We sell training equipment to table tennis clubs and to players who practise alone at home.
We need a table-top robot that stores balls and throws them one at a time at the player, 5,000 a year.

1. It takes ITTF balls of 40 to 40.6 mm and 2.7 g, and stores at least 120.
2. It stands at the middle of the end line of a 2,740 x 1,525 mm table, without clamps, and leaves no marks.
3. It throws at up to 18 m/s, from at least 300 mm above the table, and reaches both far corners.
4. It gives topspin, backspin, sidespin and mixtures. Side-to-side aim must change from ball to ball. Spin and height need only change between drills.
5. The rate is adjustable up to 150 balls a minute, with no more than one jam in 1,000 balls.
6. It runs from our existing control box, which hangs at the player's end. The box supplies 12 V, 24 W at most, through a shielded cable with a five-pin DIN 41524 plug. The cores are +12 V, two switched returns, a position pulse (for a 90 degree stroke) and an input for one contact closure per ball; the shield is 0 V. The box can start its loads in turn, limits the current of each, and cuts off a stalled one.
7. With the head at any setting it stays within 370 mm wide, 300 mm deep and 600 mm high, to suit our shelf. It weighs no more than 3.5 kg without the box.
8. Halls are dusty, and hair gets in. The owner must be able to see where a ball is stuck, and take the robot apart for cleaning without tools.
9. Ex-works cost aim: 70 euros, without the control box.

---

**What the numbers ask for**

Loose balls fill about 60% of their space, so 120 balls need 120 x 33.5 / 0.6 = 6.7 litres. With the robot's rear at the end line, the far corners lie atan(762 / 2,638) = 16 degrees to each side. A ball that rolls between a wheel and a fixed face moves at half the rim speed, so 18 m/s needs a rim at 36 m/s. The box has two switched returns and one position pulse, so there are two motors and one servo to plan with.

**Store below, thrower above**

A hopper over the thrower would feed by gravity. It fits: 6.7 litres on 370 x 300 mm is a layer 60 mm deep. But it must stand on posts round a head that swings, and it covers the hand settings. I put the store on the table and lift the balls up a column at its back to an outlet 419 mm high.

A belt with cups could lift them, but it needs two pulleys and a dozen cups. Instead, a wheel at the foot pushes the balls up as a touching stack. About ten balls weigh only 0.27 N, and nothing driven runs along the column. The cost aim settles it.

**One ball at a time**

The pickup wheel has three hooked nylon fingers that carry the balls round a 40 mm radius. The column's channel is 43 mm wide, which passes a 40.6 mm ball. The mouth in the front cover is 72 mm wide, less than two balls side by side, and a slanted lip turns a second ball away. A wider mouth would feed faster, but would let two balls wedge. Three coil springs, 50, 75 and 100 mm long, turn with the wheel and break arches in the heap. A 0.3 mm steel leaf keeps the stack from dropping back. A roller switch, halfway between the places where balls stop, closes once for each ball.

**Feed drive**

A 9,500 rpm can motor drives through 12:60, 12:60 and 12:72 teeth, 150:1. Under load the wheel turns at 57 rpm, which is 170 strokes a minute. The motor's 0.006 N m gives 0.9 N m before losses, and I count on 0.65. A stroke should take 0.3 to 0.55 N m at a friction of 0.3, an estimate still to be tested. The box cuts off at 0.95 N m. That puts 0.95 / 0.0288 = 33 N on the main gear's teeth, or about 33 / (5 x 0.8 x 0.25) = 33 MPa in the last pinion, about half of acetal's yield. Play gives up to 19 MPa; the teeth's fatigue life is to be tested.

**One wheel and a rubber block**

Two wheels would set the amount of spin by their speeds, but they need a second throwing motor, and the box has no output for it. I use one 48 mm rubber-tyred wheel above the ball and a rubber-faced block below it. At 18,000 rpm the rim runs at 45 m/s and the ball leaves at 22.6 m/s. Each ball takes about 0.7 J of flight and 0.5 J of spin, so 150 a minute need 3 W plus losses. The motor is rated for 0.006 x 1,885 = 11 W.

The gap under the wheel is 39 mm, so balls are squeezed by 1 to 1.6 mm. The block stands on a rubber bushing, preloaded by 2 mm to roughly 50 N, and gives way to larger balls.

**Three ways to aim**

- **Pan** changes during play, so the servo drives it. A direct drive would use only 36 of its 90 degrees. An 18 mm crank, 52 mm from the pan axis, turns 45 degrees of servo into 18 of head, so each step is finer. Swinging a 0.4 kg head end to end in 0.35 s takes about 0.06 N m, against 0.2 rated. Two pegs stop the head at 19 degrees, before the crank's dead centre at 20.3.
- **Tilt**, 30 degrees each way, is set by hand. The head's moment is 0.4 x 9.81 x 0.057 = 0.22 N m. A brass M4 knob 14 mm from the axis squeezes a rubber brake, which needs 16 N of friction.
- **Spin** is set by turning the whole head on the discharge tube, where a sprung ball drops into eight notches.

Hand settings save two actuators, which the cost aim favours.

**The column**

The ABS back panel has two channel walls 44 mm high, which make it a beam. A 20 N push on the head puts 20 x 0.27 = 5.4 N m into it above its two studs. I estimate 11 MPa and 8 mm of movement at the head, still to be tested. The balls roll on two rails, with the servo's lead lying between them. The front cover is clear polycarbonate, so a ball stuck behind it above the store shows.

**Bucket and basket**

One moulding for the whole store would need a very deep mould. The lower part is an ABS bucket whose floor falls about 11 degrees to the pickup. On it sits a basket of 3 and 4 mm steel wire, welded and powder coated, which needs no mould. Its uprights are 31 mm apart at the top, with a wider gap only where the column stands, so no ball slips out. Four hooks slide under the rim, and the rear wire springs over a tab 0.8 mm high. A foam strip under the bucket protects the table.

**Processes at 5,000 a year**

Injection moulding suits the plastics at this volume. Housings are ABS with 1 degree of draft on most outer walls. The upper guide, the pivot guide, the discharge tube and the head's halves are clear ABS, which costs more; in black they would hide a stuck ball all the way from the column's top to the outlet. Gears are acetal on nylon posts, which run well together; the motor pinion is nylon. The tyre is moulded round a nylon hub and the block's face is pressed rubber. The knob and throw shaft are turned brass. Motors, servo, switch, ball plunger, connectors and screws are bought.

**Current and leads**

Play takes 0.8 A for the throw motor, 0.3 for the feed and 0.4 for the servo, 1.5 A in all. With the feed near its jam limit the wheel is held to 0.6 A, which makes 1.9 A. The wheel starts alone, at up to 2 A. A board behind the DIN socket makes 5 V for the servo and spreads the cores to keyed plugs. A coiled lead runs to the head, and its length limits the spin setting.

**Assembly and service**

Feed unit, pickup, switch and board go on the back panel, then the upper guide, head and servo cover. Leads are plugged in while the column is open, and the clear cover snaps on last. The basket slides on the bucket, the column is lowered in, and two studs with wing nuts hold it. By hand, the owner lifts out the column, then takes off its clear cover and the basket; the pickup wheel and the head need a screwdriver.

**Check against the brief**

1. Store: met; 140 balls lie loose in bucket and basket, against 120, and 40.6 mm balls take only 5% more room.
2. Stands free: no clamps; grip to be tested. No marks: not shown; the foam strip keeps the plastic off the table, but its grade must be chosen and tried for stains.
3. Speed: 22.6 m/s by calculation, to be tested. Height: met; the outlet's middle is 372 mm up at full down-tilt. Corners: met in straight flight, 18 degrees against 16. Whether the spare 2 cover the curve of sidespin must be worked out; if not, the crank must swing the head further.
4. Spin: met, with eight spin directions. One wheel can't throw a ball without spin. Aim from ball to ball: not shown; strokes come 60 / 170 = 0.35 s apart, and a full swing takes all of that. A faster servo must be chosen and its swing timed.
5. Rate: missed. Not every stroke lifts a ball, and I expect 75 to 120 a minute. That is the price of avoiding jams, but 150 a minute needs 150 / 170 = 88% of the strokes to lift a ball. The mouth and the stirring springs must be reworked and tried until they do, without more jams. Jam rate: to be tested. Above a friction of about 0.4 the feed may reach its cut-off, so new balls must be washed.
6. Control box: met by calculation, with at most 22.8 W in play and just 24 W at the wheel's start, if the box shares the current as above.
7. Size: met; 330 wide, about 250 deep, and about 533 high with the head tilted up. Mass: met, estimated at 2.8 kg.
8. Stuck ball: partly met; it shows in the column above the store, in the clear guides on top of it and in the head, but not at the pickup, which bucket and balls hide. A question for the buyer: is it enough that the pickup shows once the column is lifted out? Cleaning: missed; wing nuts and snaps free the column, its cover and the basket, but the pickup wheel and the head come apart only with a screwdriver. Their screws must give way to ones turned by hand, with a switch that stops the throw motor before the head opens; both add cost. Room for fingers has to be found first, since the stirring springs stand 10 mm from the pickup screw's axis and the motor cover about 5 mm from those of the upper head screws. The switch needs a place and leads in the head. The basket should pull off with about 40 N, up to 90 if its hooks are tight; to be tested. Dust and hair: not shown; the gears are boxed in, but the throw motor's air slots are open. A run in dust and hair must show whether they need a screen.
9. Cost: not costed; before release, parts, moulds and assembly must be priced against the aim of 70 euros. The stack feed, hand settings, single throwing wheel and wire basket serve it.

One more weak spot is the throw motor's 2.3 mm spindle. If a ball loads the wheel with the full 50 N, it sees 50 x 11 = 550 N mm, or 460 MPa. Larger balls add to that, and the pressed-on shaft weakens the spindle, so it is likely to break in time. The wheel needs a thicker spindle or a bearing of its own; its fatigue life must then be tested.

I haven't yet drawn the fuller pickup, the faster servo, the stronger wheel mounting or the hand-turned screws with their switch into the model that follows. All four hold up its release.

design.py (build123d, millimetres) builds the pieces and their assembly, and ends with product, the parts list, where each made piece names the folder of its shop programs. Its other words: bodies: what moves as one, the first standing still; joins: how the copies of a body hold; joints: a tree, each at 0 in the pose drawn; stops: copies that meet at the end of a range; loops: pins that close a linkage; couples: gears, screws, belts and cables; followers: pushed along until they touch; cables: drawn only; order: each copy with the way it comes from, and how far; show: about six seconds of the product at work; along: threaded on before the wire is fixed; tube: a soft hose that may be pinched shut; yearly: how many are made in a year; spec: the ratings, loads, sizes and flows of such a product; drives: what moves each axis; tools: tool points with their payload. Part 1 of 3:

FILE: design.py
"""Table-top table tennis robot: bucket and wire basket, ball column with pickup wheel, panning guide, and a head that tilts, turns and throws."""
import functools
import math

from build123d import *


# ---- Mouldings and screws
WALL = 2.5
DRAFT = 1
RIB_DRAFT = 0.6
PLAY = 0.25  # on the diameter of a moulded running fit
BOSS_D = 6
PILOT = {2.9: 2.3, 3.5: 2.8, 4.2: 3.3}  # cored holes for tapping screws
CLEAR = {2: 2.2, 2.5: 2.8, 2.9: 3.2, 3: 3.2, 4: 4.3, 4.2: 4.5}

# ---- Ball path
BALL_D = 40  # ITTF ball
CHANNEL = 21.5  # half the clear width
FEED_Z = 72
PICKUP_R = 40  # circle of the balls' centres round the pickup wheel
CURVE_START = 45  # above the feed axis, the channel swings over to the middle
CURVE_R = 60
CURVE_ANGLE = math.degrees(math.acos(1 - PICKUP_R / (2 * CURVE_R)))
CURVE_END = CURVE_START + 2 * CURVE_R * math.sin(math.radians(CURVE_ANGLE))
STACK_FOOT, STACK_SETTLE = 45, 6  # angle round the lower curve at which the second ball rests, and how far the stack drops back to it
ELBOW_R = 36
OUTLET_Z = 419
PAN_Y = -ELBOW_R
TILT_Y = -62
WHEEL_Y = -119
PAN_RANGE = 18  # each way
TILT_RANGE = 30  # each way

# ---- Bucket
PAD_T = 2
PAD_W = 10
BUCKET_WALL = 3
RIM_Z = 176
RIM_W = 12
RIM_EDGE_R, RIM_COVE_R = 2.5, 3
TROUGH = {  # half sections (x, z) from the keel up, at the rear and at the front
    60: [(0, 3), (46, 9), (85, 33), (112, 73), (127, 122), (137, 182)],
    -160: [(0, 44), (46, 48), (86, 63), (108, 96), (119, 136), (128, 182)],
}
FRONT_Y = -155
FRONT_BOW_R = 330
FRONT_DRAFT = 4
FRONT_EDGE_R = 18
REAR_Y = 55.5
REAR_EDGE_R = 10
LEDGE_Z = 122
SKIRT_REAR = (127, 47)  # corners (x, y) at SKIRT_TOP
SKIRT_FRONT = (91, -112)
SKIRT_BOW = 10
SKIRT_TOP = 142
SKIRT_FOOT_T = 1.8
SKIRT_CORNER_R, SKIRT_BLEND_R = 12, 4
WELL = (52, -10, 4.5)  # half width, front and floor of the pocket for the pickup
CHUTE = (22, 45)  # slope and length of the funnel from the floor down to the pickup's track; it leaves 43 under the hub
RAMP_X, RAMP_T = 99, 1.2  # a rib on each side of the column rolls the balls out of the narrow corner there
RAMP_TOP = [(48, 122), (-34, 103), (-39, 60)]  # (y, z) from the rear to the front
FLOOR_RIBS_X, FLOOR_RIBS_Y, FLOOR_RIB_T = (-72, 0, 72), (-88, -50, 12), 1.8
RIM_REAR = (144.7, 65)
RIM_FRONT = (137.5, -137)
RIM_CORNER_R = (10, 28)
TAB = (30, 3.6, 0.8)  # the basket's rear wire springs over it, on and off: width, lead-in, height
TAB_STOP = (1.6, 3)  # and comes up against this wall behind it
STUD_X, STUD_Z = 108, 150
STUD_D, STUD_L, STUD_NECK = 6, 35, 4  # DIN 603 carriage bolt
STUD_HOLE = 6.6
SEAT_Y = 51.7  # where the body's flange bears on the bucket
SEAT = 20
CLIP_WASHER = (20, 22, 3)

# ---- Basket: corners (x, y, z, bend radius) of the right half of each ring, from the rear to the front
RING_WIRE_D, UPRIGHT_D = 4, 3
FOOT_RING_Z = RIM_Z + RING_WIRE_D / 2
FOOT_RING = [(144, 61, FOOT_RING_Z, 10), (137, -135, FOOT_RING_Z, 20), (94, -150, FOOT_RING_Z, 150), (31, -162, FOOT_RING_Z, 150)]
MIDDLE_RING = [(40, 63.4, 304, 20), (54, 63, 280, 8), (155.2, 63, 280, 10), (153, -50, 258, 150), (150.2, -143.3, 239, 18), (97, -161, 236, 140), (32, -174.8, 236, 150)]
TOP_RING = [(161, 64, 335, 12), (163, -152, 300, 14), (100, -170, 284, 150), (33, -181, 264, 110)]
UPRIGHT_PITCH = 31
SIDE_UPRIGHTS, FRONT_UPRIGHTS, REAR_UPRIGHTS = 7, 5, 4  # on each side of the middle
SIDE_FIRST_Y = 44
UPRIGHT_CLOSE = 0.9  # the pitch at the foot ring, as a part of the pitch at the top
HOOKS_Y = (30, -105)
HOOK_REACH, HOOK_GAP = 4.5, 0.6  # inward of the foot ring, and below the rim
SET_DOWN = 0.55  # crossed wires sink into each other as they are welded
UPRIGHT_OVER = 1.6  # past the middle of the foot and top rings, at least

# ---- Column: its pieces lie in the plane COLUMN, x across, y up from the feed axis, z forward from the back
BACK_Y = 36
COLUMN = Plane((0, BACK_Y, FEED_Z), x_dir=(1, 0, 0), z_dir=(0, -1, 0))
COVER_EDGE = [(80, -10), (80, 70), (34.5, 135), (30, 316)]  # right edge of the clear cover
COVER_FRONT = BACK_Y + 26.5
COVER_WALL = 3
COVER_RIB_T = 1.8
CROSS_RIBS, CROSS_RIB_TOP, CROSS_RIB_PITCH = 4, 286, 44
CROSS_RIB_R, CROSS_RIB_END = 30, 45  # they arch round the balls and run back along the side walls
MOUTH = (20, 24)  # the balls come in left of and below this corner
MOUTH_X = 52  # its left edge lets in one ball at a time, so that none drives another against the lip's point
SHED_EDGE = [(12, -26), (72, 2)]  # a slanted wedge of a lip turns a second ball outward and forward
SHED_RUN, SHED_Z, SHED_LAND = 10, 56, 0.8
SHED_RELIEF = (-18, -7)  # from the lip's point back to the mouth, clear of the stirring springs
SNAPS_Y = (25, 260)
SNAP = (10, 4, 0.8)  # width, reach behind the panel, barb
HOLD_RIBS, HOLD_PITCH, HOLD_RIB = 4, 4, (1.6, 0.7, 44)  # finger holds above the upper snaps: width, height, length
PANEL_MARGIN = 3.4
PANEL_RIM = 8
PANEL_TOP = 373
PANEL_NECK = 30.3
CHANNEL_H = BACK_Y + 8
CHANNEL_T = 2.6
RAIL = (14.5, 2, 21.2)  # the ball rolls on two rails: half gauge, thickness, height
RAIL_START, RAIL_RAMP = 23, (17, 19)  # angle round the upper curve; height and slope of the rails' ramp there
KEEL_T, KEEL_END = 2, 12  # below them it rolls on one rib, level with the feed unit's face, as far as this angle
RING_START = 185  # angle at which the wall round the pickup wheel begins
FLANGE = (120, 32)  # half length and height of the cross flange
FLANGE_RIB = (2.2, 12)  # thickness and height
SPINE = (22.5, 93, 308, 7)  # two ribs behind the channel walls: half gauge, ends, height
GUIDE_SCREWS = [(0, 332), (0, 360)]
GUIDE_BOSS_H = 10
WIRE_ANGLE, WIRE_WAY = 45, (9, 10)  # a hole at the foot of the left wall, round the upper curve, passes the plugs: width, height
LEAD_HOLE = (0, 250)
BUSH_D, BUSH_FLATS, BUSH_PANEL, BUSH_HEAD, BUSH_CORD = 8, 7.3, 1.6, 11, 3.8
BUSH_HEAD_T, BUSH_TAIL = 4.8, 7.2
LEAD_D, CORE_D = 3.5, 1.3
DUCT_X, DUCT_PEGS, DUCT_PEG = 7, (270, 305), (3, 11)  # pairs of pegs hold the servo's lead on edge behind the balls: diameter, height
TIE, TIE_HEAD = (2.5, 1), (5, 4.7, 3.6)  # cable tie: strap and head
COILS = [((46, 40, 324), (49, 24, 290), 9), ((39, -6, 284), (39, -66, 366), 22)]  # the two legs of the head's coiled lead: their ends and turns
COIL_D = 10

# ---- Connector board
SOCKET_AT = (0, 183)
SOCKET_D, SOCKET_L = 18, 15  # DIN 41524, five pins on a half circle of 7
SOCKET_PIN_R = 3.5
BOARD, BOARD_CORNER_R = (26, 84, 1.6), 2
BOARD_Z = 5
BOARD_HOLES = [(-8.5, 17), (8.5, -17)]
PLUG_SERIES = {"XH": (2.5, 2.3, 9.2, 14, 6.1), "PH": (2, 1.35, 6.25, 9.6, 4.8)}  # JST, side entry: pitch, header behind and before its pins, length with the plug, height
# The sensor's plug is of the smaller series, so that it can't be swapped with a motor's
PLUGS = {"feed": (-6, -31, 2, "XH"), "sensor": (6, -34, 2, "PH"), "throw": (-6.5, 31, 2, "XH"), "servo": (5.5, 31, 3, "XH")}  # x, y of the pins, poles, series

# ---- Feed unit
MESHES = [(0.8, 72, 150), (0.7, 60, 120), (0.5, 60, 115)]  # from the main gear to the motor: module, the wheel's teeth, direction of its pinion
PINION_TEETH = 12
PROFILE_SHIFT = 0.3
BACKLASH = 0.08  # of the module, off each tooth
GEAR_FOOT, REAR_TIER, FRONT_TIER, GEAR_TOP = 1, (1.5, 5.5), (6.5, 10.5), 11.5
MAIN_TIER = (6.2, 11.2)
GEAR_POST_D = 4
CAP_Z = BACK_Y - CHANNEL  # the cap's face is the pickup's rear wall
CAP_R = (50, 20)  # round the main gear and round the motor
PLATE_MARGIN = 10
CAP_SCREWS = [(41, 215), (41, 335), (56, 111)]  # radius, angle
PLATE_SCREWS = [(56, 225), (56, 315), (84.5, 113)]
PLATE_BOSS_H = 11
HEEL = (30, -52, 6.65)  # a rib that bears on the bucket's rear wall: length, place, reach
MAIN_SHAFT_D, MAIN_HUB_D, MAIN_HUB_FLATS = 8.4, 14, 12
PICKUP_D, PICKUP_FACE = 39, 34
PICKUP_SOCKET_D = 17.6
MAIN_HUB_END = PICKUP_FACE - WALL - 0.15
FINGER_COUNT, FINGER_T = 3, 3.5
FINGER_EDGE = [(19.5, -36, 2), (34, -14, 20), (49, 3, 2), (49.5, 14.5, 2), (31, 4, 12), (17.5, 22, 2)]  # radius, angle, rounding: a hook, whose tip pushes the ball along its track
FINGER_CIRCLE_R, FINGER_PEG_ANGLE, FINGER_PEG_D = 13.2, -27, 3
FINGER_ROOT = (6.5, 4.7, 2.8)  # its distance from the axis, width behind and ahead of the screw
STRIPPER, STRIPPER_T, STRIPPER_GAP = [(20.6, 13), (18.5, 44)], 2.2, 0.8  # a rib behind the fingers and one before them strip the ball off
STIR_D, STIR_WIRE = 6, 1.2  # wound close, with an initial tension of about 24 N, so that they stay straight in the heap
STIR_AXIS, STIR_ANGLE, STIR_TRAIL = (12.9, 24), 65, 15  # radius and height where its axis passes the wheel's; they trail, so their tips sweep wide and break arches
STIR_SEATS, STIR_PAD_D = (6.5, 11.5), 9  # of screw and spring, along that axis
STIR_LENGTHS = {"long": 100, "medium": 75, "short": 50}  # the long one sweeps just clear of the bucket's floor
VALVE_AT, VALVE_LEAN, VALVE_Z = (68.5, -24.5), 22, 36  # the leaf springs back under each ball 6 before the finger leaves it
VALVE_T, VALVE_L, VALVE_W, VALVE_TAB, VALVE_OFFSET, VALVE_BEND_R = 0.3, 62, 14, 10, 5.5, 1.3  # a ball bends it by 10, to 350 MPa
VALVE_RISE, VALVE_TIP_R, VALVE_ROOT_R = 2.5, 2, 0.6
VALVE_FENCE = (-6, 7)  # a wall along the leaf's back sets its lean and takes its bending
VALVE_NOTCH = (-4, 42)  # ends above the balls' middle, so the wall still guides them
SENSOR_ANGLE, ROLLER_ANGLE = 33, 28  # of its case and its roller, round the upper curve: halfway between the places where the balls stop
SENSOR_CASE, SENSOR_HOLES, SENSOR_HINGE = (19.8, 10.2, 6.4), 9.5, (-8.6, 7.6)
SENSOR_STANDOFF = 14.3  # from its holes to the channel: a ball presses the roller in by 2.4; it switches at 2 and bottoms at 2.8
SENSOR_SET = 1.3  # each way in its slots, to set that with a ball in the channel
PEDESTAL, PEDESTAL_T = (19, 12.5), 1.8
SENSOR_SWING = 10.5  # degrees of its lever
SENSOR_FOOT, SENSOR_HOLE_D, SENSOR_PLUNGER = -2.9, 2.35, (-2.5, 2)  # the plunger's place and diameter
SENSOR_LEVER, SENSOR_ROLLER = (16, 3.6, 12.5), (4.8, 3.4)  # length, width, slope; diameter, rise
SENSOR_TERMINALS, SENSOR_TERMINAL = (-8, 0.8, 8), (0.5, 6.4, 3.2)
ROLLER_NOTCH = 7
PRESSER = (7, 16.9)  # a springy blade before the wall presses each ball on the roller with about 1.4 N: width, distance from the path

# ---- Can motors, size 365
MOTOR_D, MOTOR_L, MOTOR_TABS, MOTOR_TAB_X = 27.7, 32.6, 3.5, 9
MOTOR_BOSS_D, MOTOR_BOSS_H, MOTOR_SCREW_X = 10, 2, 8
SPINDLE_D, SPINDLE_L = 2.3, 12
CAPACITOR = (5, 2.4, 0.5, 9)  # across each motor's terminals: diameter, thickness, lead, distance from the spindle

# ---- Upper guide, its cover and the servo cover: origin on the stack's axis, at the guide's top
GUIDE_Z = 447
GUIDE_H = 58.7
GUIDE_X, GUIDE_FRONT, GUIDE_REAR = 34, -28, 39
GUIDE_FLOOR_T, GUIDE_LUG_R = 3.5, 8
GUSSET = [(15, -25), (25, -10)]  # from the bridge back along each side wall
GUIDE_FLANGE_X, GUIDE_FLANGE_Y = 41.5, (-24, 35)
COVER_SCREWS = [(x, y) for x in (-38.3, 38.3) for y in (-18, 29)]
ELBOW_RIB_X, ELBOW_RIB_T, ELBOW_RIB_R, ELBOW_RIB_Y = 14.5, 2.8, 52, (-24, 30)  # the ball runs deep between them, so it stays in the middle at full pan
SERVO_LEAD_HOLE = (0, 31.5, 12, 7)  # passes the plug
SERVO_COVER_SIDE = [(31, 0), (29.5, 38), (21.5, 70.5)]  # from its foot up
SERVO_COVER_BROW = (12, 9)
SERVO_COVER_EDGE_R = 7
PAN_PIN_D = 5.5
TONGUE = (9, 5.5, 8.5, 11.5)  # half width, underside, top and boss of the upper pan bearing
TAIL_WINDOW = 16.5

# ---- Servo (standard size, 25-tooth spline) and drive pin
SERVO_Y, SERVO_EARS_Z = 16, 488
SERVO_CASE, SERVO_UP, SERVO_DOWN, SERVO_AX = (40.4, 20), 10, 26.7, 10.1
SERVO_EARS, SERVO_HOLES = 54.5, (49.5, 10)
SERVO_SCREWS = [(SERVO_AX - SERVO_CASE[0] / 2 + s * SERVO_HOLES[0] / 2, s * SERVO_HOLES[1] / 2) for s in (-1, 1)]
SPLINE_D, SPLINE_END, SPLINE_TEETH, SPLINE_DEPTH = 5.9, 15.4, 25, 0.3
CRANK_R, CRANK_PIN_D, CRANK_T = 18, 6, 4
SERVO_RANGE = 45

# ---- Pivot guide: origin on the pan axis, level with the outlet
PIVOT_X, PIVOT_H, PIVOT_REAR = 29.5, 24.5, 5
CHEEK_IN, CHEEK_NOSE_R, CHEEK_FLANK = 26.8, 6.3, 33
TILT_STOP = 4.43  # from the tilt axis to the slanted edges of roof and floor, on which the tube's flange lands
TAIL = (21, 50, 31.6, 3.6)  # width, reach, underside, thickness
PAN_STOP, PAN_PEG = 19, (5, 26, 5)  # the tail meets a peg before the crank's dead centre at 20.3: angle; diameter, reach, height
LOCK_R = 14  # from the tilt axis to the knob
TICKS, TICK_R, TICK = 13, 26.5, (4, 0.8, 0.3)
POINTER_T, POINTER_R, POINTER_REACH = 1.6, 4.5, 24
KNOB_D, KNOB_L, KNOB_HUB, KNOB_EDGE = 14, 9, (8, 1.5), 0.5
KNOB_STUD, KNOB_RELIEF, KNOB_WASHER = (4, 10), (3, 1.5), (4.3, 9, 0.8)  # M4
BRAKE_T, BRAKE_R = 1, 5  # self-adhesive
CHEEK_LEAD = (0.8, 3)  # leads the brakes in between the cheeks

# ---- Discharge tube: origin on the tilt axis
TUBE_BORE, TUBE_NECK_D, TUBE_FLANGE_D = 42.5, 47.5, 51.4
TUBE_STEPS = (4, 6.5, 25, 31, 36)  # forward of the axis: rear face, neck, detent ring, nose, end
EAR_OUT, EAR_W = 26.2, 13
EAR_TAIL = LOCK_R + EAR_W / 2 - 1
SQUARE_NUTS = {3: (5.5, 1.8, 24.5), 4: (7, 2.2, 24.7)}  # DIN 562: across flats, thickness, and its seat in the ear
NUT_PLACES = [(-1, 0, 3), (1, 0, 3), (1, LOCK_R, 4)]  # side, y, thread
DETENTS, NOTCH_R, NOTCH_DEPTH = 8, 2.2, 0.75
LEAF_T, LEAF_W, LEAF_START, LEAF_FOOT, LEAF_RAMP, LEAF_TIP, LEAF_ANGLE, LEAF_BEND_R = 0.2, 6, 4.8, 8, 16, 2.5, 15.5, 2  # leaves 38.5 for the ball
LEAF_HOOK, LEAF_HOOK_R = 3.2, 0.8  # it hooks behind the tube's rim, so no ball can carry it into the wheel

# ---- Head: origin on the ball's path, under the wheel
HEAD_SIDE = [(31, -43), (36, 0), (26, 81)]  # right edge, seen from the front
HEAD_CORNER_R = (10, 60, 5)
HEAD_FRONT, HEAD_REAR = -29, (34.5, 30)  # the rear face at the bottom and at the top
HEAD_EDGE_R = 4
RING_R, RING_Y, LIP_R, LIP_Y, OUTLET_R = 36.5, -32, 25, -37, 22.5
LIP_BLEND_R = 2.5
OUTLET_FLARE = 1  # on the radius, at the lip
COLLAR_R = 33
BULGE = [(24, 25, 74), (52, 22, 66)]  # x, half width and top of the arch, at its root and at its end
BULGE_CHIN = [(35.5, 2), (52, 24)]
BULGE_EDGE_R = 3
HEAD_SCREWS = [(-19, 70.5), (19, 70.5), (-19, -32.5), (23, -32.5)]
HEAD_SCREW_SEAT, HEAD_BOSS_D, HEAD_RECESS_D, SPIGOT = 21, 8.4, 8.6, (6.4, 1.5)
MOTOR_X = 13
MOTOR_COVER_SCREWS, MOTOR_COVER_SEAT = [(-15, 26), (15, 26)], 29.5
LEAD_EXIT, TIE_X = (0, 15), 38.6  # y, z of the lead's hole in the motor cover's chin, and the tie behind it
WELL_D = MOTOR_D + 4  # the wheel draws air in through the cover's chin, along the motor and out through the floor of its well
WELL_VENTS, WELL_VENT = 4, (14.4, 50, 1.8)  # radius, angle, width
CHIN_VENTS_Y, CHIN_VENT = (5, 9, 13, 17), (2, 10, 20)  # each side: width, ends
WHEEL_D, WHEEL_W, WHEEL_BOSS_D, TYRE_BORE = 48, 15, 11, 31
WHEEL_RIM = (19.5, 21.5, 11)  # the tyre is bonded to this band and locked round it: radii, width
WHEEL_KEYS, WHEEL_KEY_R, WHEEL_KEY_D = 12, 17.6, 3.2  # its two sides join through these holes
WHEEL_Z = 42
SHAFT_D, SHAFT_FLAT, SHAFT_COLLAR, SHAFT_TAP = 6, 2.5, (9, 2.5), 6.5
SHAFT_FLAT_L, SHAFT_EDGE, SHAFT_DRILLED = 8, 0.4, 11
BLOCK_X, BLOCK_TOP, BLOCK_TAB = 11, -25, (21, 20)
BLOCK_FLOOR = [(19.5, -22), (14, -19.8), (-5, -21.5), (-14, -22.7)]  # (y, z): it squeezes the ball by 1 and falls away under the wheel, so the ball leaves level
BLOCK_Y = (BLOCK_FLOOR[-1][0], BLOCK_FLOOR[0][0])
BLOCK_TROUGH_R, BLOCK_TRAVEL = 26, 3.5
SLOT_X = BLOCK_X + PLAY  # the slots' mouths centre the block
BLOCK_SKIRT = (1.6, 9)  # under the tabs, it keeps the block from rocking in its slots: thickness, height
BUSHING = (14, 6, 15)  # drawn at its free height, 2 more than its room: it holds the block up with about 50 N
BLOCK_PEG_D = BUSHING[1] + 0.3  # the bushing is stretched onto it
DETENT_D, DETENT_L, DETENT_BALL_D, DETENT_Y, DETENT_STROKE = 5, 6, 4, 29, 1


def tan(angle):
    return math.tan(math.radians(angle))


def polar(radius, angle, centre=(0, 0)):
    return centre[0] + radius * math.cos(math.radians(angle)), centre[1] + radius * math.sin(math.radians(angle))


def both_sides(half):
    """A whole outline from its right half."""
    return [*half, *((-p[0], *p[1:]) for p in reversed(half) if p[0])]


def drafted(sketch, start, end, angle=DRAFT, on=Plane.XY):
    """The sketch at the height start, drawn in by the draft angle toward the height end."""
    solids = []
    for face in sketch.faces():
        with BuildPart() as body:
            extrude(face, abs(end - start), dir=(0, 0, end - start))
            if angle:
                draft(body.faces().filter_by(lambda f: abs(f.normal_at().Z) < 0.5), Plane.XY, angle if end > start else -angle)
        solids.append(body.part.solid().moved(on.location * Pos(0, 0, start)))
    return Part(solids)


def posts(places, diameter, start, end, angle=RIB_DRAFT, on=Plane.XY):
    with BuildSketch() as circles:
        with Locations(*places):
            Circle(diameter / 2)
    return drafted(circles.sketch, start, end, angle, on)


def pins(places, diameter, start, end, on=Plane.XY):
    return posts(places, diameter, start, end, 0, on)


def cored(places, diameter, mouth, end, on=Plane.XY):
    """Holes that open toward their mouth and have this diameter halfway down."""
    return posts(places, diameter + abs(end - mouth) * tan(RIB_DRAFT), mouth, end, RIB_DRAFT, on)


def outline(corners, radii=0):
    """A polygon with rounded corners: one radius for all, or one for each."""
    anticlockwise = sum(a[0] * b[1] - a[1] * b[0] for a, b in zip(corners, [*corners[1:], corners[0]])) > 0
    with BuildSketch() as shape:
        Polygon(*(corners if anticlockwise else corners[::-1]), align=None)
        for corner, radius in zip(corners, radii if isinstance(radii, (list, tuple)) else [radii] * len(corners)):
            if radius:
                fillet(shape.vertices().sort_by_distance((*corner, 0))[0], radius)
    return shape.sketch


def oblong(x0, x1, y0, y1, radius=0):
    return outline([(x0, y0), (x1, y0), (x1, y1), (x0, y1)], radius)


def teardrop(first, first_r, second, second_r):
    """Two circles and the tangents between them."""
    way = math.degrees(math.atan2(second[1] - first[1], second[0] - first[0]))
    spread = math.degrees(math.acos((first_r - second_r) / math.dist(first, second)))
    with BuildSketch() as shape:
        with BuildLine():
            near = ThreePointArc(*(polar(first_r, way + a, first) for a in (spread, 180, -spread)))
            far = ThreePointArc(*(polar(second_r, way + a, second) for a in (-spread, 0, spread)))
            Line(near @ 1, far @ 0)
            Line(far @ 1, near @ 0)
        make_face()
    return shape.sketch


def turned(profile, axis=Axis.Z):
    """A solid of revolution from (radius, place along the axis), about z or y."""
    with BuildPart() as body:
        with BuildSketch(Plane.XZ if axis == Axis.Z else Plane.XY):
            Polygon(*profile, align=None)
        revolve(axis=axis)
    return body.part


# ---------------------------------------------------------------- Bucket

def trough(inset):
    """The bucket's bowl: a U that deepens toward the rear, between a bowed front and a flat back."""
    with BuildPart() as bowl:
        sections = []
        for y, half in TROUGH.items():
            curve = Edge.make_spline([Vector(x, y, z) for x, z in both_sides(half[::-1])])
            points = [curve @ (k / 16) + (curve % (k / 16)).cross(Vector(0, -inset, 0)) for k in range(17)]
            sections.append(Face(Wire([Edge.make_spline(points, parameters=list(range(17))), Edge.make_line(points[-1], points[0])])))
        loft(sections, ruled=True)
        add(posts([(0, FRONT_Y + FRONT_BOW_R)], 2 * (FRONT_BOW_R - inset), RIM_Z, -10, FRONT_DRAFT).rotate(Axis((0, FRONT_Y + FRONT_BOW_R, 0), (0, 0, 1)), 90), mode=Mode.INTERSECT)
        split(bisect_by=Plane((0, REAR_Y - inset, RIM_Z), z_dir=(0, -1, tan(DRAFT))))
        long_edges = bowl.edges().sort_by(SortBy.LENGTH)[-2:].sort_by(Axis.Y)
        fillet(long_edges[0], FRONT_EDGE_R - inset)
        fillet(bowl.edges().sort_by(SortBy.LENGTH).filter_by(lambda e: e.center().Y > 0)[-1], REAR_EDGE_R - inset)
    return bowl.part


def skirt_corners(inset):
    """(x, y, radius)"""
    (rear_x, rear_y), (front_x, front_y), radius = SKIRT_REAR, SKIRT_FRONT, SKIRT_CORNER_R - inset
    return both_sides([(rear_x - inset, rear_y - inset, radius), (front_x - 0.8 * inset, front_y + inset, radius), (0, front_y - SKIRT_BOW + inset, FRONT_BOW_R)])


def skirt_outline(inset):
    corners = skirt_corners(inset)
    return outline([corner[:2] for corner in corners], [corner[2] for corner in corners])


SKIRT_LEAN = (SKIRT_TOP - PAD_T) * tan(RIB_DRAFT)


def under_ledge(inset):
    """Below the ledge the back steps in to the skirt."""
    back = lambda z: SKIRT_REAR[1] - inset - (SKIRT_TOP - z) * tan(RIB_DRAFT)
    step = outline([(back(-5), -5), (80, -5), (80, LEDGE_Z + inset + 8), (back(LEDGE_Z + inset), LEDGE_Z + inset)])
    return drafted(step, -200, 200, 0, Plane.YZ)


@functools.cache
def bucket_body(inset):
    """Bowl, well and chute."""
    (half_width, front, floor), (slope, run) = WELL, CHUTE
    grown = BUCKET_WALL - inset
    chute = [(PICKUP_R + CHANNEL + grown + (y - front) * tan(slope), y) for y in (front + 4, front - run)]
    with BuildPart() as body:
        add(trough(inset))
        add(drafted(oblong(-half_width - grown, half_width + grown, front - grown, REAR_Y, 5 + grown), 50, floor if inset else PAD_T))
        add(turned([(0, chute[0][1]), *chute, (0, chute[1][1])], Axis.Y).moved(Location((0, 0, FEED_Z), (0, -90, 0))))
        add(under_ledge(inset), mode=Mode.SUBTRACT)
    return body.part


def floor_ribs():
    """A grid between the skirt's walls, under the bowl."""
    half, low = FLOOR_RIB_T / 2, PAD_T + 2
    strips = [oblong(x - half, x + half, FRONT_Y, REAR_Y) for x in FLOOR_RIBS_X] + [oblong(-RIM_REAR[0], RIM_REAR[0], y - half, y + half) for y in FLOOR_RIBS_Y]
    with BuildPart() as ribs:
        for strip in strips:
            add(drafted(strip, low, LEDGE_Z, -RIB_DRAFT))
        add(drafted(skirt_outline(SKIRT_LEAN + 1), low, LEDGE_Z, 0), mode=Mode.INTERSECT)
    return ribs.part


def ball_ramps():
    (rear, top), _, (front, _) = RAMP_TOP
    with BuildPart() as ramps:
        for x in (-RAMP_X, RAMP_X):
            add(drafted(oblong(x - RAMP_T / 2, x + RAMP_T / 2, front, rear), top, 40, -RIB_DRAFT))
        add(drafted(outline([*RAMP_TOP, (front, 40), (rear, 40)], [0, 8, 0, 0, 0]), -200, 200, 0, Plane.YZ), mode=Mode.INTERSECT)
        add(bucket_body(BUCKET_WALL / 2), mode=Mode.INTERSECT)
    return ramps.part


def stud_places():
    return [(-STUD_X, STUD_Z), (STUD_X, STUD_Z)]


STUD_HEAD_Y = SEAT_Y + STUD_NECK + 0.1


def skirt_room():
    with BuildPart() as room:
        add(drafted(skirt_outline(SKIRT_LEAN + SKIRT_FOOT_T), PAD_T, SKIRT_TOP + 1, 0.5))
        add(floor_ribs(), mode=Mode.SUBTRACT)
        add(bucket_body(0), mode=Mode.SUBTRACT)
    return room.part


def make_bucket():
    with BuildPart() as bucket:
        add(trough(0))
        add(drafted(skirt_outline(0), SKIRT_TOP, PAD_T, RIB_DRAFT))
        fillet(bucket.edges(Select.NEW), SKIRT_BLEND_R)
        with BuildSketch(Plane.XY.offset(RIM_Z)):  # rim
            with BuildLine():
                bow = ThreePointArc(RIM_FRONT, (0, FRONT_Y - RIM_W), (-RIM_FRONT[0], RIM_FRONT[1]))
                Polyline(bow @ 1, (-RIM_REAR[0], RIM_REAR[1]), RIM_REAR, bow @ 0)
            corners = make_face().vertices().group_by(Axis.Y)
            fillet(corners[-1], RIM_CORNER_R[0])
            fillet(vertices().group_by(Axis.Y)[0], RIM_CORNER_R[1])
        extrude(amount=-BUCKET_WALL)
        fillet(bucket.faces().filter_by(Plane.XY).sort_by(Axis.Z)[-2].inner_wires()[0].edges(), RIM_COVE_R)
        add(under_ledge(0), mode=Mode.SUBTRACT)
        add(skirt_room(), mode=Mode.SUBTRACT)
        add(bucket_body(BUCKET_WALL), mode=Mode.SUBTRACT)
        fillet(bucket.faces().filter_by(Plane.XY).sort_by(Axis.Z)[-1].inner_wires()[0].edges(), RIM_EDGE_R)
        add(ball_ramps())
        for x, z in stud_places():  # flat seats for the flange and the stud's head, and a square hole for its neck
            add(drafted(oblong(x - SEAT / 2, x + SEAT / 2, z - SEAT / 2, z + SEAT / 2, 2), -STUD_HEAD_Y, -SEAT_Y, 0, Plane.XZ))
            add(drafted(oblong(x - STUD_HOLE / 2, x + STUD_HOLE / 2, z - STUD_HOLE / 2, z + STUD_HOLE / 2), -STUD_HEAD_Y, -SEAT_Y, 0, Plane.XZ), mode=Mode.SUBTRACT)
        width, length, height = TAB
        catch = FOOT_RING[0][1] - math.sqrt(height * (RING_WIRE_D - height))
        add(drafted(outline([(catch - length, RIM_Z), (catch, RIM_Z), (catch, RIM_Z + height)]), -width / 2, width / 2, 0, Plane.YZ))
        add(drafted(oblong(-width / 2, width / 2, RIM_REAR[1] - TAB_STOP[0], RIM_REAR[1]), RIM_Z, RIM_Z + TAB_STOP[1], 0))
    return bucket.part


def make_bucket_pad():
    with BuildPart() as pad:
        extrude(skirt_outline(SKIRT_LEAN), PAD_T)
        extrude(skirt_outline(PAD_W), PAD_T, mode=Mode.SUBTRACT)
    return pad.part


def make_clip_washer():
    width, height, thick = CLIP_WASHER
    with BuildPart() as washer:
        extrude(oblong(-width / 2, width / 2, -height / 2, height / 2, 3), thick, taper=DRAFT)
        add(drafted(oblong(-STUD_D / 2, STUD_D / 2, 1 - height / 2, 3.5 - height / 2, 0.5), 0, -2))  # the clip, which sits in the flange's slot
        add(pins([(0, 0)], STUD_HOLE, 0, thick), mode=Mode.SUBTRACT)
    return washer.part


# ---------------------------------------------------------------- Basket

def ring_corners(half):
    """All corners of a ring, from its butt weld in the middle of the rear round to it again."""
    return both_sides([(0.1, *half[0][1:3], 0), *half])


def wire_path(corners):
    """Straights and arcs through corners (x, y, z, bend radius)."""
    points, edges = [Vector(c[:3]) for c in corners], []
    last = points[0]
    for before, at, after, corner in zip(points, points[1:], points[2:], corners[1:]):
        inward, outward = (at - before).normalized(), (after - at).normalized()
        reach = corner[3] * tan(inward.get_angle(outward) / 2)
        edges += [Edge.make_line(last, at - inward * reach), Edge.make_tangent_arc(at - inward * reach, inward, at + outward * reach)]
        last = at + outward * reach
    return Wire([*edges, Edge.make_line(last, points[-1])])


def bent_wire(corners, diameter):
    path = wire_path(corners)
    with BuildPart() as wire:
        with BuildSketch(Plane(path @ 0, z_dir=path % 0)):
            Circle(diameter / 2)
        sweep(path=path)
    return wire.part


def welded_ring(half):
    """The uprights sink into the ring under the welder's electrodes."""
    with BuildPart() as ring:
        add(bent_wire(ring_corners(half), RING_WIRE_D))
        add([place * make_upright(length) for length in UPRIGHT_LENGTHS for place in upright_places(length)], mode=Mode.SUBTRACT)
    return ring.part


def make_top_ring():
    return welded_ring(TOP_RING)


def make_middle_ring():
    return welded_ring(MIDDLE_RING)


def make_foot_ring():
    with BuildPart() as ring:
        add(welded_ring(FOOT_RING))
        add([place * make_hook() for place in hook_places()], mode=Mode.SUBTRACT)
    return ring.part


def hook_corners():
    """Down the outside of the foot ring, past the bucket's rim and in under it."""
    outside, bottom = (RING_WIRE_D + UPRIGHT_D) / 2 - SET_DOWN, -RING_WIRE_D / 2 - BUCKET_WALL - HOOK_GAP - UPRIGHT_D / 2
    return [(outside, 0, RING_WIRE_D / 2, 0), (outside, 0, bottom, UPRIGHT_D), (-HOOK_REACH, 0, bottom, 0)]


def make_hook():
    return bent_wire(hook_corners(), UPRIGHT_D)


def make_upright(length):
    with BuildPart() as wire:
        Cylinder(UPRIGHT_D / 2, length)
    return wire.part


@functools.cache
def upright_lines():
    """Where each upright of the right half lies against the inside of the foot ring and of the top ring."""
    rings, reach = [wire_path(ring_corners(half)) for half in (FOOT_RING, TOP_RING)], (RING_WIRE_D + UPRIGHT_D) / 2 - SET_DOWN
    stations = [(Vector(-1, 0, 0), (0, SIDE_FIRST_Y - k * UPRIGHT_PITCH * UPRIGHT_CLOSE, 0), (0, SIDE_FIRST_Y - k * UPRIGHT_PITCH, 0)) for k in range(SIDE_UPRIGHTS)]
    for inward, first, count in ((Vector(0, 1, 0), 0.5, FRONT_UPRIGHTS), (Vector(0, -1, 0), 1.5, REAR_UPRIGHTS)):
        stations += [(inward, ((first + k) * UPRIGHT_PITCH * UPRIGHT_CLOSE, 0, 0), ((first + k) * UPRIGHT_PITCH, 0, 0)) for k in range(count)]
    lines = []
    for inward, *spots in stations:
        across = inward.cross(Vector(0, 0, 1))
        ends = [min((Vector(v) for v in ring.intersect(Plane(spot, z_dir=across)).vertices()), key=inward.dot) + inward * reach for ring, spot in zip(rings, spots)]
        for _ in range(3):
            line = Edge.make_line(ends[0] * 1.05 - ends[1] * 0.05, ends[1] * 1.05 - ends[0] * 0.05)
            ends = [end - inward * (line.distance_to(ring) - reach) for end, ring in zip(ends, rings)]
        lines.append([line.closest_points(ring)[0] for ring in rings])
    return lines


def upright_length(foot, top):
    return math.ceil((top - foot).length + 2 * UPRIGHT_OVER)


# ---------------------------------------------------------------- Column

def band(left, right, low, high, ring=False):
    """A strip beside the ball's path, from low to high: left and right are measured from the path. With ring it begins round the pickup wheel."""
    first, second = (PICKUP_R - CURVE_R, CURVE_START), (CURVE_R, CURVE_END)
    with BuildSketch() as strip:
        with BuildLine():
            ends = []
            for side in (left, right):
                start = (PICKUP_R + side, low)
                if ring:
                    start = ThreePointArc(*(polar(PICKUP_R + side, a) for a in (RING_START, 270, 360))) @ 0
                Line((PICKUP_R + side, low), (PICKUP_R + side, CURVE_START))
                ThreePointArc(*(polar(CURVE_R + side, a, first) for a in (0, CURVE_ANGLE / 2, CURVE_ANGLE)))
                ThreePointArc(*(polar(CURVE_R - side, 180 + a, second) for a in (CURVE_ANGLE, CURVE_ANGLE / 2, 0)))
                Line((side, CURVE_END), (side, high))
                ends.append(start)
            Line(*ends)
            Line((left, high), (right, high))
        make_face()
    return strip.sketch


def feed_axes():
    """Main gear, second and first transfer gear, motor."""
    places = [(0, 0)]
    for module, teeth, way in MESHES:
        places.append(polar(module * (teeth + PINION_TEETH) / 2, way, places[-1]))
    return places


def gear_phases():
    phases = [0]
    for module, teeth, way in MESHES:
        phases.append(way + 180 + 180 / PINION_TEETH + (way - phases[-1]) * teeth / PINION_TEETH)
    return [phase % 360 for phase in phases]


def gearbox_outline(grown):
    return teardrop((0, 0), CAP_R[0] + grown, feed_axes()[-1], CAP_R[1] + grown)


def cover_edge(grown, low=0, high=0):
    """The right edge of the clear cover, moved out by grown and lengthened at its ends."""
    foot, hip, waist, top = COVER_EDGE
    return [(foot[0] + grown, foot[1] - low), (hip[0] + grown, hip[1] + 0.32 * grown), (waist[0] + grown, waist[1] + 0.32 * grown), (top[0] + grown, top[1] + high)]


def cover_outline(grown, low=0, high=0):
    return outline(both_sides(cover_edge(grown, low, high)), [0, 25 + grown, 40 - grown, 0, 0, 40 - grown, 25 + grown, 0])


def snap_places():
    """On the cover's outer face, x pointing outward."""
    foot, hip, waist, top = COVER_EDGE
    slope = (waist[0] - top[0]) / (top[1] - waist[1])
    right = [(foot[0], SNAPS_Y[0], 0), (top[0] + slope * (top[1] - SNAPS_Y[1]), SNAPS_Y[1], math.degrees(math.atan(slope)))]
    return [Location((s * x, y, 0), (0, 0, lean if s > 0 else 180 - lean)) for x, y, lean in right for s in (1, -1)]


def on_curve(angle):
    """On the path, so far round its upper curve from the top: x down the path, y toward its right wall."""
    return Location((*polar(CURVE_R, 180 + angle, (CURVE_R, CURVE_END)), 0), (0, 0, angle - 90))


def across_curve(angle, height, kept):
    """A plane that cuts ribs off at this place; kept points into what stays."""
    return Plane(on_curve(angle) * Plane((0, 0, height), z_dir=kept).location)


SENSOR_BASE = on_curve(SENSOR_ANGLE) * Pos(0, -CHANNEL - SENSOR_STANDOFF)
SENSOR_SEAT = BACK_Y - SENSOR_CASE[2] / 2
SENSOR_AT = SENSOR_BASE * Location((0, 0, SENSOR_SEAT + SENSOR_CASE[2]), (0, 180, 0))  # its lever trails
SENSOR_SCREWS = [(s * SENSOR_HOLES / 2, 0) for s in (-1, 1)]
VALVE_PLACE = Location((*VALVE_AT, 0), (0, 0, 90 + VALVE_LEAN))
BOARD_SCREWS = [(SOCKET_AT[0] + x, SOCKET_AT[1] + y) for x, y in BOARD_HOLES]
STAND_OFF = BACK_Y - SEAT_Y


def pedestal(inset, start, end):
    return drafted(oblong(inset - PEDESTAL[0] / 2, PEDESTAL[0] / 2 - inset, inset - PEDESTAL[1] / 2, PEDESTAL[1] / 2 - inset, 3 - inset), start, end, RIB_DRAFT).moved(SENSOR_BASE)


def wire_way():
    """Cored from behind, through the plate."""
    width, height = WIRE_WAY
    return drafted(oblong(-width / 2, width / 2, -CHANNEL - CHANNEL_T - 2.2, 2 - CHANNEL), 0, height, 3).moved(on_curve(WIRE_ANGLE))


def ball_rails():
    (gauge, thick, height), (low, slope) = RAIL, RAIL_RAMP
    with BuildPart() as rails:
        for left, right in ((gauge - 0.2, gauge + thick), (-gauge - thick, 0.2 - gauge)):
            add(drafted(band(left, right, 0, COVER_EDGE[-1][1]), WALL, height, RIB_DRAFT))
        split(bisect_by=across_curve(RAIL_START, 0, (-1, 0, -tan(DRAFT))))
        split(bisect_by=across_curve(RAIL_START, low, (-tan(slope), 0, -1)))
    with BuildPart() as keel:
        add(drafted(band(-KEEL_T / 2, KEEL_T / 2, 0, COVER_EDGE[-1][1]), WALL, CAP_Z - 0.1, RIB_DRAFT))
        split(bisect_by=across_curve(KEEL_END, 0, (1, 0, -tan(DRAFT))))
    return [rails.part, keel.part]

def make_back_panel():
    stud_y, (flange_x, flange_h) = STUD_Z - FEED_Z, FLANGE
    foot, top = cover_edge(PANEL_MARGIN)[0], COVER_EDGE[-1][1]
    ring_r = PICKUP_R + CHANNEL + CHANNEL_T + 0.5
    corner = (foot[0] - 2, VALVE_AT[1] - 7)
    wall_in = CHANNEL - 0.3
    with BuildPart() as panel:
        with BuildSketch():  # back plate
            add(cover_outline(PANEL_MARGIN))
            add(oblong(-PANEL_NECK, PANEL_NECK, top - 5, PANEL_TOP + 1, 2))
            Circle(ring_r)
            tangent = -math.degrees(math.acos(ring_r / math.hypot(*corner)) - math.atan2(corner[1], corner[0]))
            add(outline(both_sides([polar(ring_r, tangent), corner, foot]), [0, 8, 0, 0, 8, 0]))
            add(oblong(-flange_x, flange_x, stud_y - flange_h / 2, stud_y + flange_h / 2, 4))
        extrude(amount=WALL)
        add(drafted(cover_outline(PANEL_MARGIN), WALL, PANEL_RIM))  # rim round the clear cover
        add(drafted(cover_outline(PANEL_MARGIN - 1.9, 5, 5), PANEL_RIM, WALL), mode=Mode.SUBTRACT)
        add(drafted(band(wall_in, wall_in + CHANNEL_T, 0, PANEL_TOP, ring=True), WALL, CHANNEL_H, RIB_DRAFT))  # channel walls
        add(drafted(band(-wall_in - CHANNEL_T, -wall_in, CURVE_START - 10, PANEL_TOP), WALL, CHANNEL_H, RIB_DRAFT))
        add(ball_rails())
        add(drafted(gearbox_outline(0.4 + CHANNEL_H * tan(DRAFT)), CHANNEL_H, 0), mode=Mode.SUBTRACT)  # window for the feed unit
        notch = outline([*((y, VALVE_Z + 2) for y in VALVE_NOTCH), (VALVE_NOTCH[1] + 1, CHANNEL_H), (VALVE_NOTCH[0] - 1, CHANNEL_H)], [2, 2, 0, 0])
        add(drafted(notch, PICKUP_R + CHANNEL - 3, PICKUP_R + CHANNEL + 4, 0, Plane.YZ), mode=Mode.SUBTRACT)
        notch = outline(both_sides([(ROLLER_NOTCH / 2, BACK_Y - 4), (ROLLER_NOTCH / 2 + 0.5, CHANNEL_H)]), [2.5, 0, 0, 2.5])
        add(drafted(notch, CHANNEL - 2, CHANNEL + 5, 0, Plane.XZ).moved(on_curve(ROLLER_ANGLE)), mode=Mode.SUBTRACT)
        blade, face = PRESSER
        add(drafted(oblong(-blade / 2, blade / 2, face, face + CHANNEL_T, 1), WALL, BACK_Y + 4, RIB_DRAFT).moved(on_curve(ROLLER_ANGLE)))
        add(posts([(DUCT_X + side * (CORE_D + DUCT_PEG[0]) / 2, y) for side in (-1, 1) for y in DUCT_PEGS], DUCT_PEG[0], WALL, DUCT_PEG[1]))
        add(wire_way(), mode=Mode.SUBTRACT)
        add(pedestal(0, WALL, SENSOR_SEAT))  # the sensor's screws come from behind, through two slots
        add(pedestal(PEDESTAL_T, 0, SENSOR_SEAT - WALL), mode=Mode.SUBTRACT)
        with BuildSketch(Plane(SENSOR_BASE).offset(SENSOR_SEAT)):
            with Locations(*SENSOR_SCREWS):
                SlotCenterToCenter(2 * SENSOR_SET, CLEAR[2], rotation=90)
        extrude(amount=-WALL, mode=Mode.SUBTRACT)
        back = -VALVE_OFFSET - VALVE_T + (VALVE_Z - WALL) * tan(RIB_DRAFT)
        add(posts([VALVE_AT], BOSS_D + 1.4, WALL, VALVE_Z))  # the check valve's post, cored from behind, with its web and fence
        add(drafted(oblong(-CHANNEL_T / 2, CHANNEL_T / 2, back - 1, 0), WALL, VALVE_Z - 1, RIB_DRAFT).moved(VALVE_PLACE))
        add(drafted(oblong(*VALVE_FENCE, back - CHANNEL_T - 0.2, back, 1), WALL, VALVE_Z + VALVE_RISE + VALVE_W, RIB_DRAFT).moved(VALVE_PLACE))
        add(posts([VALVE_AT], 4, 0, VALVE_Z - 10), mode=Mode.SUBTRACT)
        add(cored([VALVE_AT], PILOT[2.9], VALVE_Z, VALVE_Z - 10), mode=Mode.SUBTRACT)
        add(drafted(outline([(top, 1), (top, 0), (PANEL_TOP - 6, -(PANEL_TOP - 6 - top) * tan(RIB_DRAFT)), (PANEL_TOP - 6, 1)]), -5, 5, 0, Plane.YZ))  # seat for the upper guide's leaning wall
        for places, height in (([polar(*p) for p in PLATE_SCREWS], PLATE_BOSS_H), (GUIDE_SCREWS, GUIDE_BOSS_H)):
            add(posts(places, BOSS_D, WALL, height))
            add(cored(places, PILOT[2.9], height, -1), mode=Mode.SUBTRACT)
        add(posts(BOARD_SCREWS, BOSS_D, WALL, BOARD_Z))
        add(posts(BOARD_SCREWS, BOSS_D, 0, -5.5))
        add(cored(BOARD_SCREWS, PILOT[2.9], BOARD_Z, -3.6), mode=Mode.SUBTRACT)
        add(posts([SOCKET_AT], SOCKET_D + 4.6, 0, BOARD_Z - SOCKET_L))  # collar round the socket
        add(posts([SOCKET_AT], SOCKET_D + 0.6, BOARD_Z - SOCKET_L, WALL), mode=Mode.SUBTRACT)
        add(pins([LEAD_HOLE], BUSH_HEAD + 1, WALL, BUSH_PANEL), mode=Mode.SUBTRACT)
        with BuildSketch():  # hole with two flats for the strain relief bush
            with Locations(LEAD_HOLE):
                Circle(BUSH_D / 2)
                Rectangle(BUSH_D + 1, BUSH_FLATS, mode=Mode.INTERSECT)
        extrude(amount=WALL, mode=Mode.SUBTRACT)
        for place in snap_places():
            add(drafted(oblong(-COVER_WALL - 1.3, 0.1, -SNAP[0] / 2 - 0.4, SNAP[0] / 2 + 0.4), 0, WALL, 0).moved(place), mode=Mode.SUBTRACT)
        edge = stud_y + flange_h / 2 - 0.4
        add(drafted(oblong(4 - flange_x, flange_x - 4, edge - FLANGE_RIB[0], edge), 0, -FLANGE_RIB[1], RIB_DRAFT))  # rib along the flange
        for side in (-1, 1):  # slots for the studs, walled out to the bucket's seats, and ribs up the column
            x, low = side * STUD_X, stud_y - flange_h / 2
            add(drafted(outline([(x - 6, low), (x + 6, low), (x + 6, stud_y + 6), (x - 6, stud_y + 6)], [0, 0, 5.5, 5.5]), 0, STAND_OFF, RIB_DRAFT))
            slot = outline([(x - 3.6, low - 2), (x + 3.6, low - 2), (x + 3.6, stud_y + 3.6), (x - 3.6, stud_y + 3.6)], [0, 0, 3, 3])
            add(drafted(slot, STAND_OFF, WALL, RIB_DRAFT), mode=Mode.SUBTRACT)
            add(drafted(oblong(side * SPINE[0] - COVER_RIB_T / 2, side * SPINE[0] + COVER_RIB_T / 2, *SPINE[1:3]), 0, -SPINE[3]))
    return panel.part


def clear_cover_room():
    return drafted(cover_outline(-COVER_WALL, 20, 10), WALL, COVER_FRONT - COVER_WALL, RIB_DRAFT)


def along_shed(profile):
    """A bar of this section (distance from the lip's edge, z) across the mouth of the channel."""
    start, end = (Vector(point) for point in SHED_EDGE)
    way = (end - start).normalized()
    bar = drafted(outline(profile), -30, (end - start).length + 30, 0, Plane(start, x_dir=(-way.Y, way.X, 0), z_dir=way))
    return bar & drafted(oblong(start.X, end.X, -100, 100), 0, 100, 0)


def stripper(low, start, end):
    """The rib's face runs from the height low to the channel's left wall."""
    (x0, y0), (x1, y1) = STRIPPER
    x = x0 + (x1 - x0) * (low - y0) / (y1 - y0)
    return drafted(outline([(x - STRIPPER_T, low), (x, low), (x1, y1), (x1 - STRIPPER_T, y1)], 0.5), start, end, RIB_DRAFT)


def make_clear_cover():
    inside, (width, reach, barb) = COVER_FRONT - COVER_WALL, SNAP
    foot, top = COVER_EDGE[0], COVER_EDGE[-1]
    with BuildPart() as cover:
        add(drafted(cover_outline(0), WALL, COVER_FRONT, RIB_DRAFT))
        fillet(cover.faces().sort_by(Axis.Z)[-1].edges().filter_by(lambda e: abs(e.center().X) > 1), 2)
        add(clear_cover_room(), mode=Mode.SUBTRACT)
        add(along_shed([(-30, inside), (SHED_RUN, inside), (SHED_RUN, COVER_FRONT), (-30, COVER_FRONT)]), mode=Mode.SUBTRACT)
        add(along_shed([(0, SHED_Z), (SHED_RUN, inside), (2 * SHED_RUN, inside), (2 * SHED_RUN, COVER_FRONT), (SHED_RUN, COVER_FRONT), (0, SHED_Z + SHED_LAND)]))
        low, high = SHED_RELIEF
        mouth = outline([(-MOUTH_X, low), (SHED_EDGE[0][0], low), (MOUTH[0], high), MOUTH, (-MOUTH_X, MOUTH[1])], [0, 0, 10, 10, 20])
        add(drafted(mouth, COVER_FRONT, SHED_Z, 0), mode=Mode.SUBTRACT)
        add(stripper(MOUTH[1] - 2, inside, PICKUP_FACE + FINGER_T + STRIPPER_GAP))
        add(drafted(band(-COVER_RIB_T / 2, COVER_RIB_T / 2, -6, top[1] - 2), inside, BACK_Y + CHANNEL))  # the balls slide along this rib
        for k in range(CROSS_RIBS):
            y = CROSS_RIB_TOP - k * CROSS_RIB_PITCH
            half = top[0] + (COVER_EDGE[2][0] - top[0]) * (top[1] - y) / (top[1] - COVER_EDGE[2][1]) - 1.6
            rib = drafted(oblong(-half, half, y - COVER_RIB_T / 2, y + COVER_RIB_T / 2), inside, CROSS_RIB_END, RIB_DRAFT)
            add(rib - pins([(0, BACK_Y + CHANNEL + 0.7 - CROSS_RIB_R)], 2 * CROSS_RIB_R, 0, -top[1], Plane.XZ))
        hook = outline([(-COVER_WALL, WALL), (-COVER_WALL + 0.1, -reach), (-0.7, -reach), (barb, -0.8), (barb, -0.1), (0, -0.1), (0, WALL)])
        hold_w, hold_h, hold_l = HOLD_RIB
        for place in snap_places()[2:]:
            for y in ((k - (HOLD_RIBS - 1) / 2) * HOLD_PITCH for k in range(HOLD_RIBS)):
                add(drafted(oblong(-2, hold_h, y - hold_w / 2, y + hold_w / 2), WALL, hold_l, RIB_DRAFT).moved(place))
        for place in snap_places():
            add(drafted(hook, -width / 2, width / 2, 0, Plane.XZ).moved(place))
    return cover.part


def make_mounting_plate():
    gear_posts = feed_axes()[1:3]
    with BuildPart() as plate:
        add(drafted(gearbox_outline(PLATE_MARGIN), 0, -WALL))
        add(drafted(oblong(-HEEL[0] / 2, HEEL[0] / 2, HEEL[1] - 1, HEEL[1] + 1), -WALL, -HEEL[2]))
        add(posts([(0, 0)], MAIN_SHAFT_D, 0, PICKUP_FACE + 0.3))
        add(posts([(0, 0)], MAIN_HUB_D - 2, 0, GEAR_FOOT - 0.1))  # thrust faces
        add(posts(gear_posts, GEAR_POST_D + 2.5, 0, GEAR_FOOT - 0.1))
        add(posts(gear_posts, GEAR_POST_D, 0, CAP_Z - 0.3))
        add(posts([(0, 0)], 4.6, -WALL, PICKUP_FACE - 10), mode=Mode.SUBTRACT)
        add(cored([(0, 0)], PILOT[2.9], PICKUP_FACE + 1, PICKUP_FACE - 10), mode=Mode.SUBTRACT)
        add(pins([polar(*p) for p in CAP_SCREWS + PLATE_SCREWS], CLEAR[2.9], 0, -WALL), mode=Mode.SUBTRACT)
    return plate.part


FEED_MOTOR_AT = Location((*feed_axes()[-1], CAP_Z), (0, 0, MESHES[-1][2] + 90)) * Rot(180, 0, 0)


def top_cap_room():
    return drafted(gearbox_outline(-2.2), 0, CAP_Z - WALL)


def make_top_cap():
    bosses, motor = [polar(*p) for p in CAP_SCREWS], feed_axes()[-1]
    with BuildPart() as cap:
        add(drafted(gearbox_outline(0), 0, CAP_Z))
        add(top_cap_room(), mode=Mode.SUBTRACT)
        add(posts(bosses, BOSS_D, CAP_Z - WALL, 0))
        add(cored(bosses, PILOT[2.9], 0, CAP_Z - WALL), mode=Mode.SUBTRACT)
        add(posts(feed_axes()[1:3], GEAR_POST_D + 3, CAP_Z - WALL, GEAR_TOP + 0.2))
        add(pins(feed_axes()[1:3], GEAR_POST_D - 0.1, GEAR_TOP, CAP_Z), mode=Mode.SUBTRACT)
        add(pins([(0, 0)], MAIN_HUB_D + 0.6, CAP_Z - WALL, CAP_Z), mode=Mode.SUBTRACT)
        add(pins([motor], MOTOR_BOSS_D + 0.1, CAP_Z - WALL, CAP_Z), mode=Mode.SUBTRACT)
        add(pins([polar(s * MOTOR_SCREW_X, MESHES[-1][2] + 90, motor) for s in (-1, 1)], CLEAR[2.5], CAP_Z - WALL, CAP_Z), mode=Mode.SUBTRACT)
        add(stripper(STRIPPER[0][1], CAP_Z, PICKUP_FACE - STRIPPER_GAP))
    return cap.part


def gear_outline(module, teeth, shift):
    """Involute teeth of 20 degrees; one points along x."""
    pitch = module * teeth / 2
    base, tip, root = pitch * math.cos(math.radians(20)), pitch + module * (1 + shift), pitch - module * (1.25 - shift)
    involute = lambda a: math.tan(a) - a
    half = lambda r: math.degrees((math.pi / 2 + 2 * shift * tan(20) - BACKLASH) / teeth + involute(math.radians(20)) - involute(math.acos(min(base / r, 1))))
    flank = [root, (max(base, root) + tip) / 2, tip]
    edges = []
    for k in range(teeth):
        at = 360 * k / teeth
        up, down = [polar(r, at - half(r)) for r in flank], [polar(r, at + half(r)) for r in flank[::-1]]
        edges += [Edge.make_three_point_arc(*up), Edge.make_line(up[-1], down[0]), Edge.make_three_point_arc(*down), Edge.make_line(down[-1], polar(root, at + 360 / teeth - half(root)))]
    return Face(Wire(edges))


def make_motor_pinion():
    with BuildPart() as pinion:
        extrude(gear_outline(MESHES[2][0], PINION_TEETH, PROFILE_SHIFT), GEAR_TOP - FRONT_TIER[0] + 0.5)
        add(pins([(0, 0)], SPINDLE_D - 0.08, 0, GEAR_TOP), mode=Mode.SUBTRACT)
    return pinion.part


def transfer_gear(wheel_mesh, wheel_tier, pinion_mesh, pinion_tier):
    module, teeth, _ = wheel_mesh
    with BuildPart() as gear:
        add(drafted(gear_outline(module, teeth, -PROFILE_SHIFT), *wheel_tier, 0))
        with BuildSketch(mode=Mode.PRIVATE) as web:
            Circle(module * teeth / 2 - 3.5)
            Circle(6.5, mode=Mode.SUBTRACT)
        add(drafted(web.sketch, wheel_tier[1] - 1.5, wheel_tier[1], 0), mode=Mode.SUBTRACT)
        add(drafted(gear_outline(pinion_mesh[0], PINION_TEETH, PROFILE_SHIFT), *pinion_tier, 0))
        add(posts([(0, 0)], GEAR_POST_D + 3, wheel_tier[0], GEAR_FOOT) if wheel_tier == REAR_TIER else posts([(0, 0)], GEAR_POST_D + 3, wheel_tier[1], GEAR_TOP))
        add(posts([(0, 0)], GEAR_POST_D + PLAY, 0, CAP_Z), mode=Mode.SUBTRACT)
    return gear.part


def make_first_transfer_gear():
    return transfer_gear(MESHES[2], FRONT_TIER, MESHES[1], (GEAR_FOOT, FRONT_TIER[0]))


def make_second_transfer_gear():
    return transfer_gear(MESHES[1], REAR_TIER, MESHES[0], (REAR_TIER[1], GEAR_TOP))


def hub_outline(grown):
    """The main gear's hub, with two flats that drive the pickup wheel."""
    with BuildSketch() as hub:
        Circle(MAIN_HUB_D / 2 + grown)
        Rectangle(MAIN_HUB_D + 2, MAIN_HUB_FLATS + 2 * grown, mode=Mode.INTERSECT)
    return hub.sketch


def make_main_gear():
    module, teeth, _ = MESHES[0]
    low, high = MAIN_TIER
    with BuildPart() as gear:
        add(drafted(gear_outline(module, teeth, -PROFILE_SHIFT), low, high, 0))
        add(posts([(0, 0)], module * teeth - 7, high, low + WALL, DRAFT), mode=Mode.SUBTRACT)
        add(posts([(0, 0)], MAIN_HUB_D - 1, low, GEAR_FOOT))
        add(drafted(hub_outline(0), low, MAIN_HUB_END, RIB_DRAFT))
        add(posts([(0, 0)], MAIN_SHAFT_D + PLAY, 0, PICKUP_FACE), mode=Mode.SUBTRACT)
    return gear.part


FINGER_ANGLES = [360 * k / FINGER_COUNT + 30 for k in range(FINGER_COUNT)]
STIR_TURNS = [Rot(0, 0, angle + STIR_ANGLE) for angle in FINGER_ANGLES]
STIR_LEAN = Location((STIR_AXIS[0], 0, STIR_AXIS[1]), (STIR_TRAIL, 0, 0))


def pickup_wheel_room():
    return posts([(0, 0)], PICKUP_D - 4.2, CAP_Z + 0.5, PICKUP_FACE - WALL)


def stirrer_seats():
    """A slanted pad on each side of the wheel's face, and the slot for the screw."""
    planes = [Plane(STIR_LEAN).offset(seat) for seat in STIR_SEATS]
    middle = tuple((planes[0].origin + planes[1].origin) / 2)[:2]
    inner = posts([middle], STIR_PAD_D, PICKUP_FACE - WALL, STIR_AXIS[1]).split(planes[0])
    outer = posts([middle], STIR_PAD_D, PICKUP_FACE, PICKUP_FACE + 5).split(planes[1], Keep.BOTTOM)
    with BuildSketch() as slot:
        with Locations(middle):
            SlotCenterToCenter(2, CLEAR[4.2] + 0.1, rotation=90)
    return [inner, outer], drafted(slot.sketch, PICKUP_FACE + 3, PICKUP_FACE - 6, RIB_DRAFT)
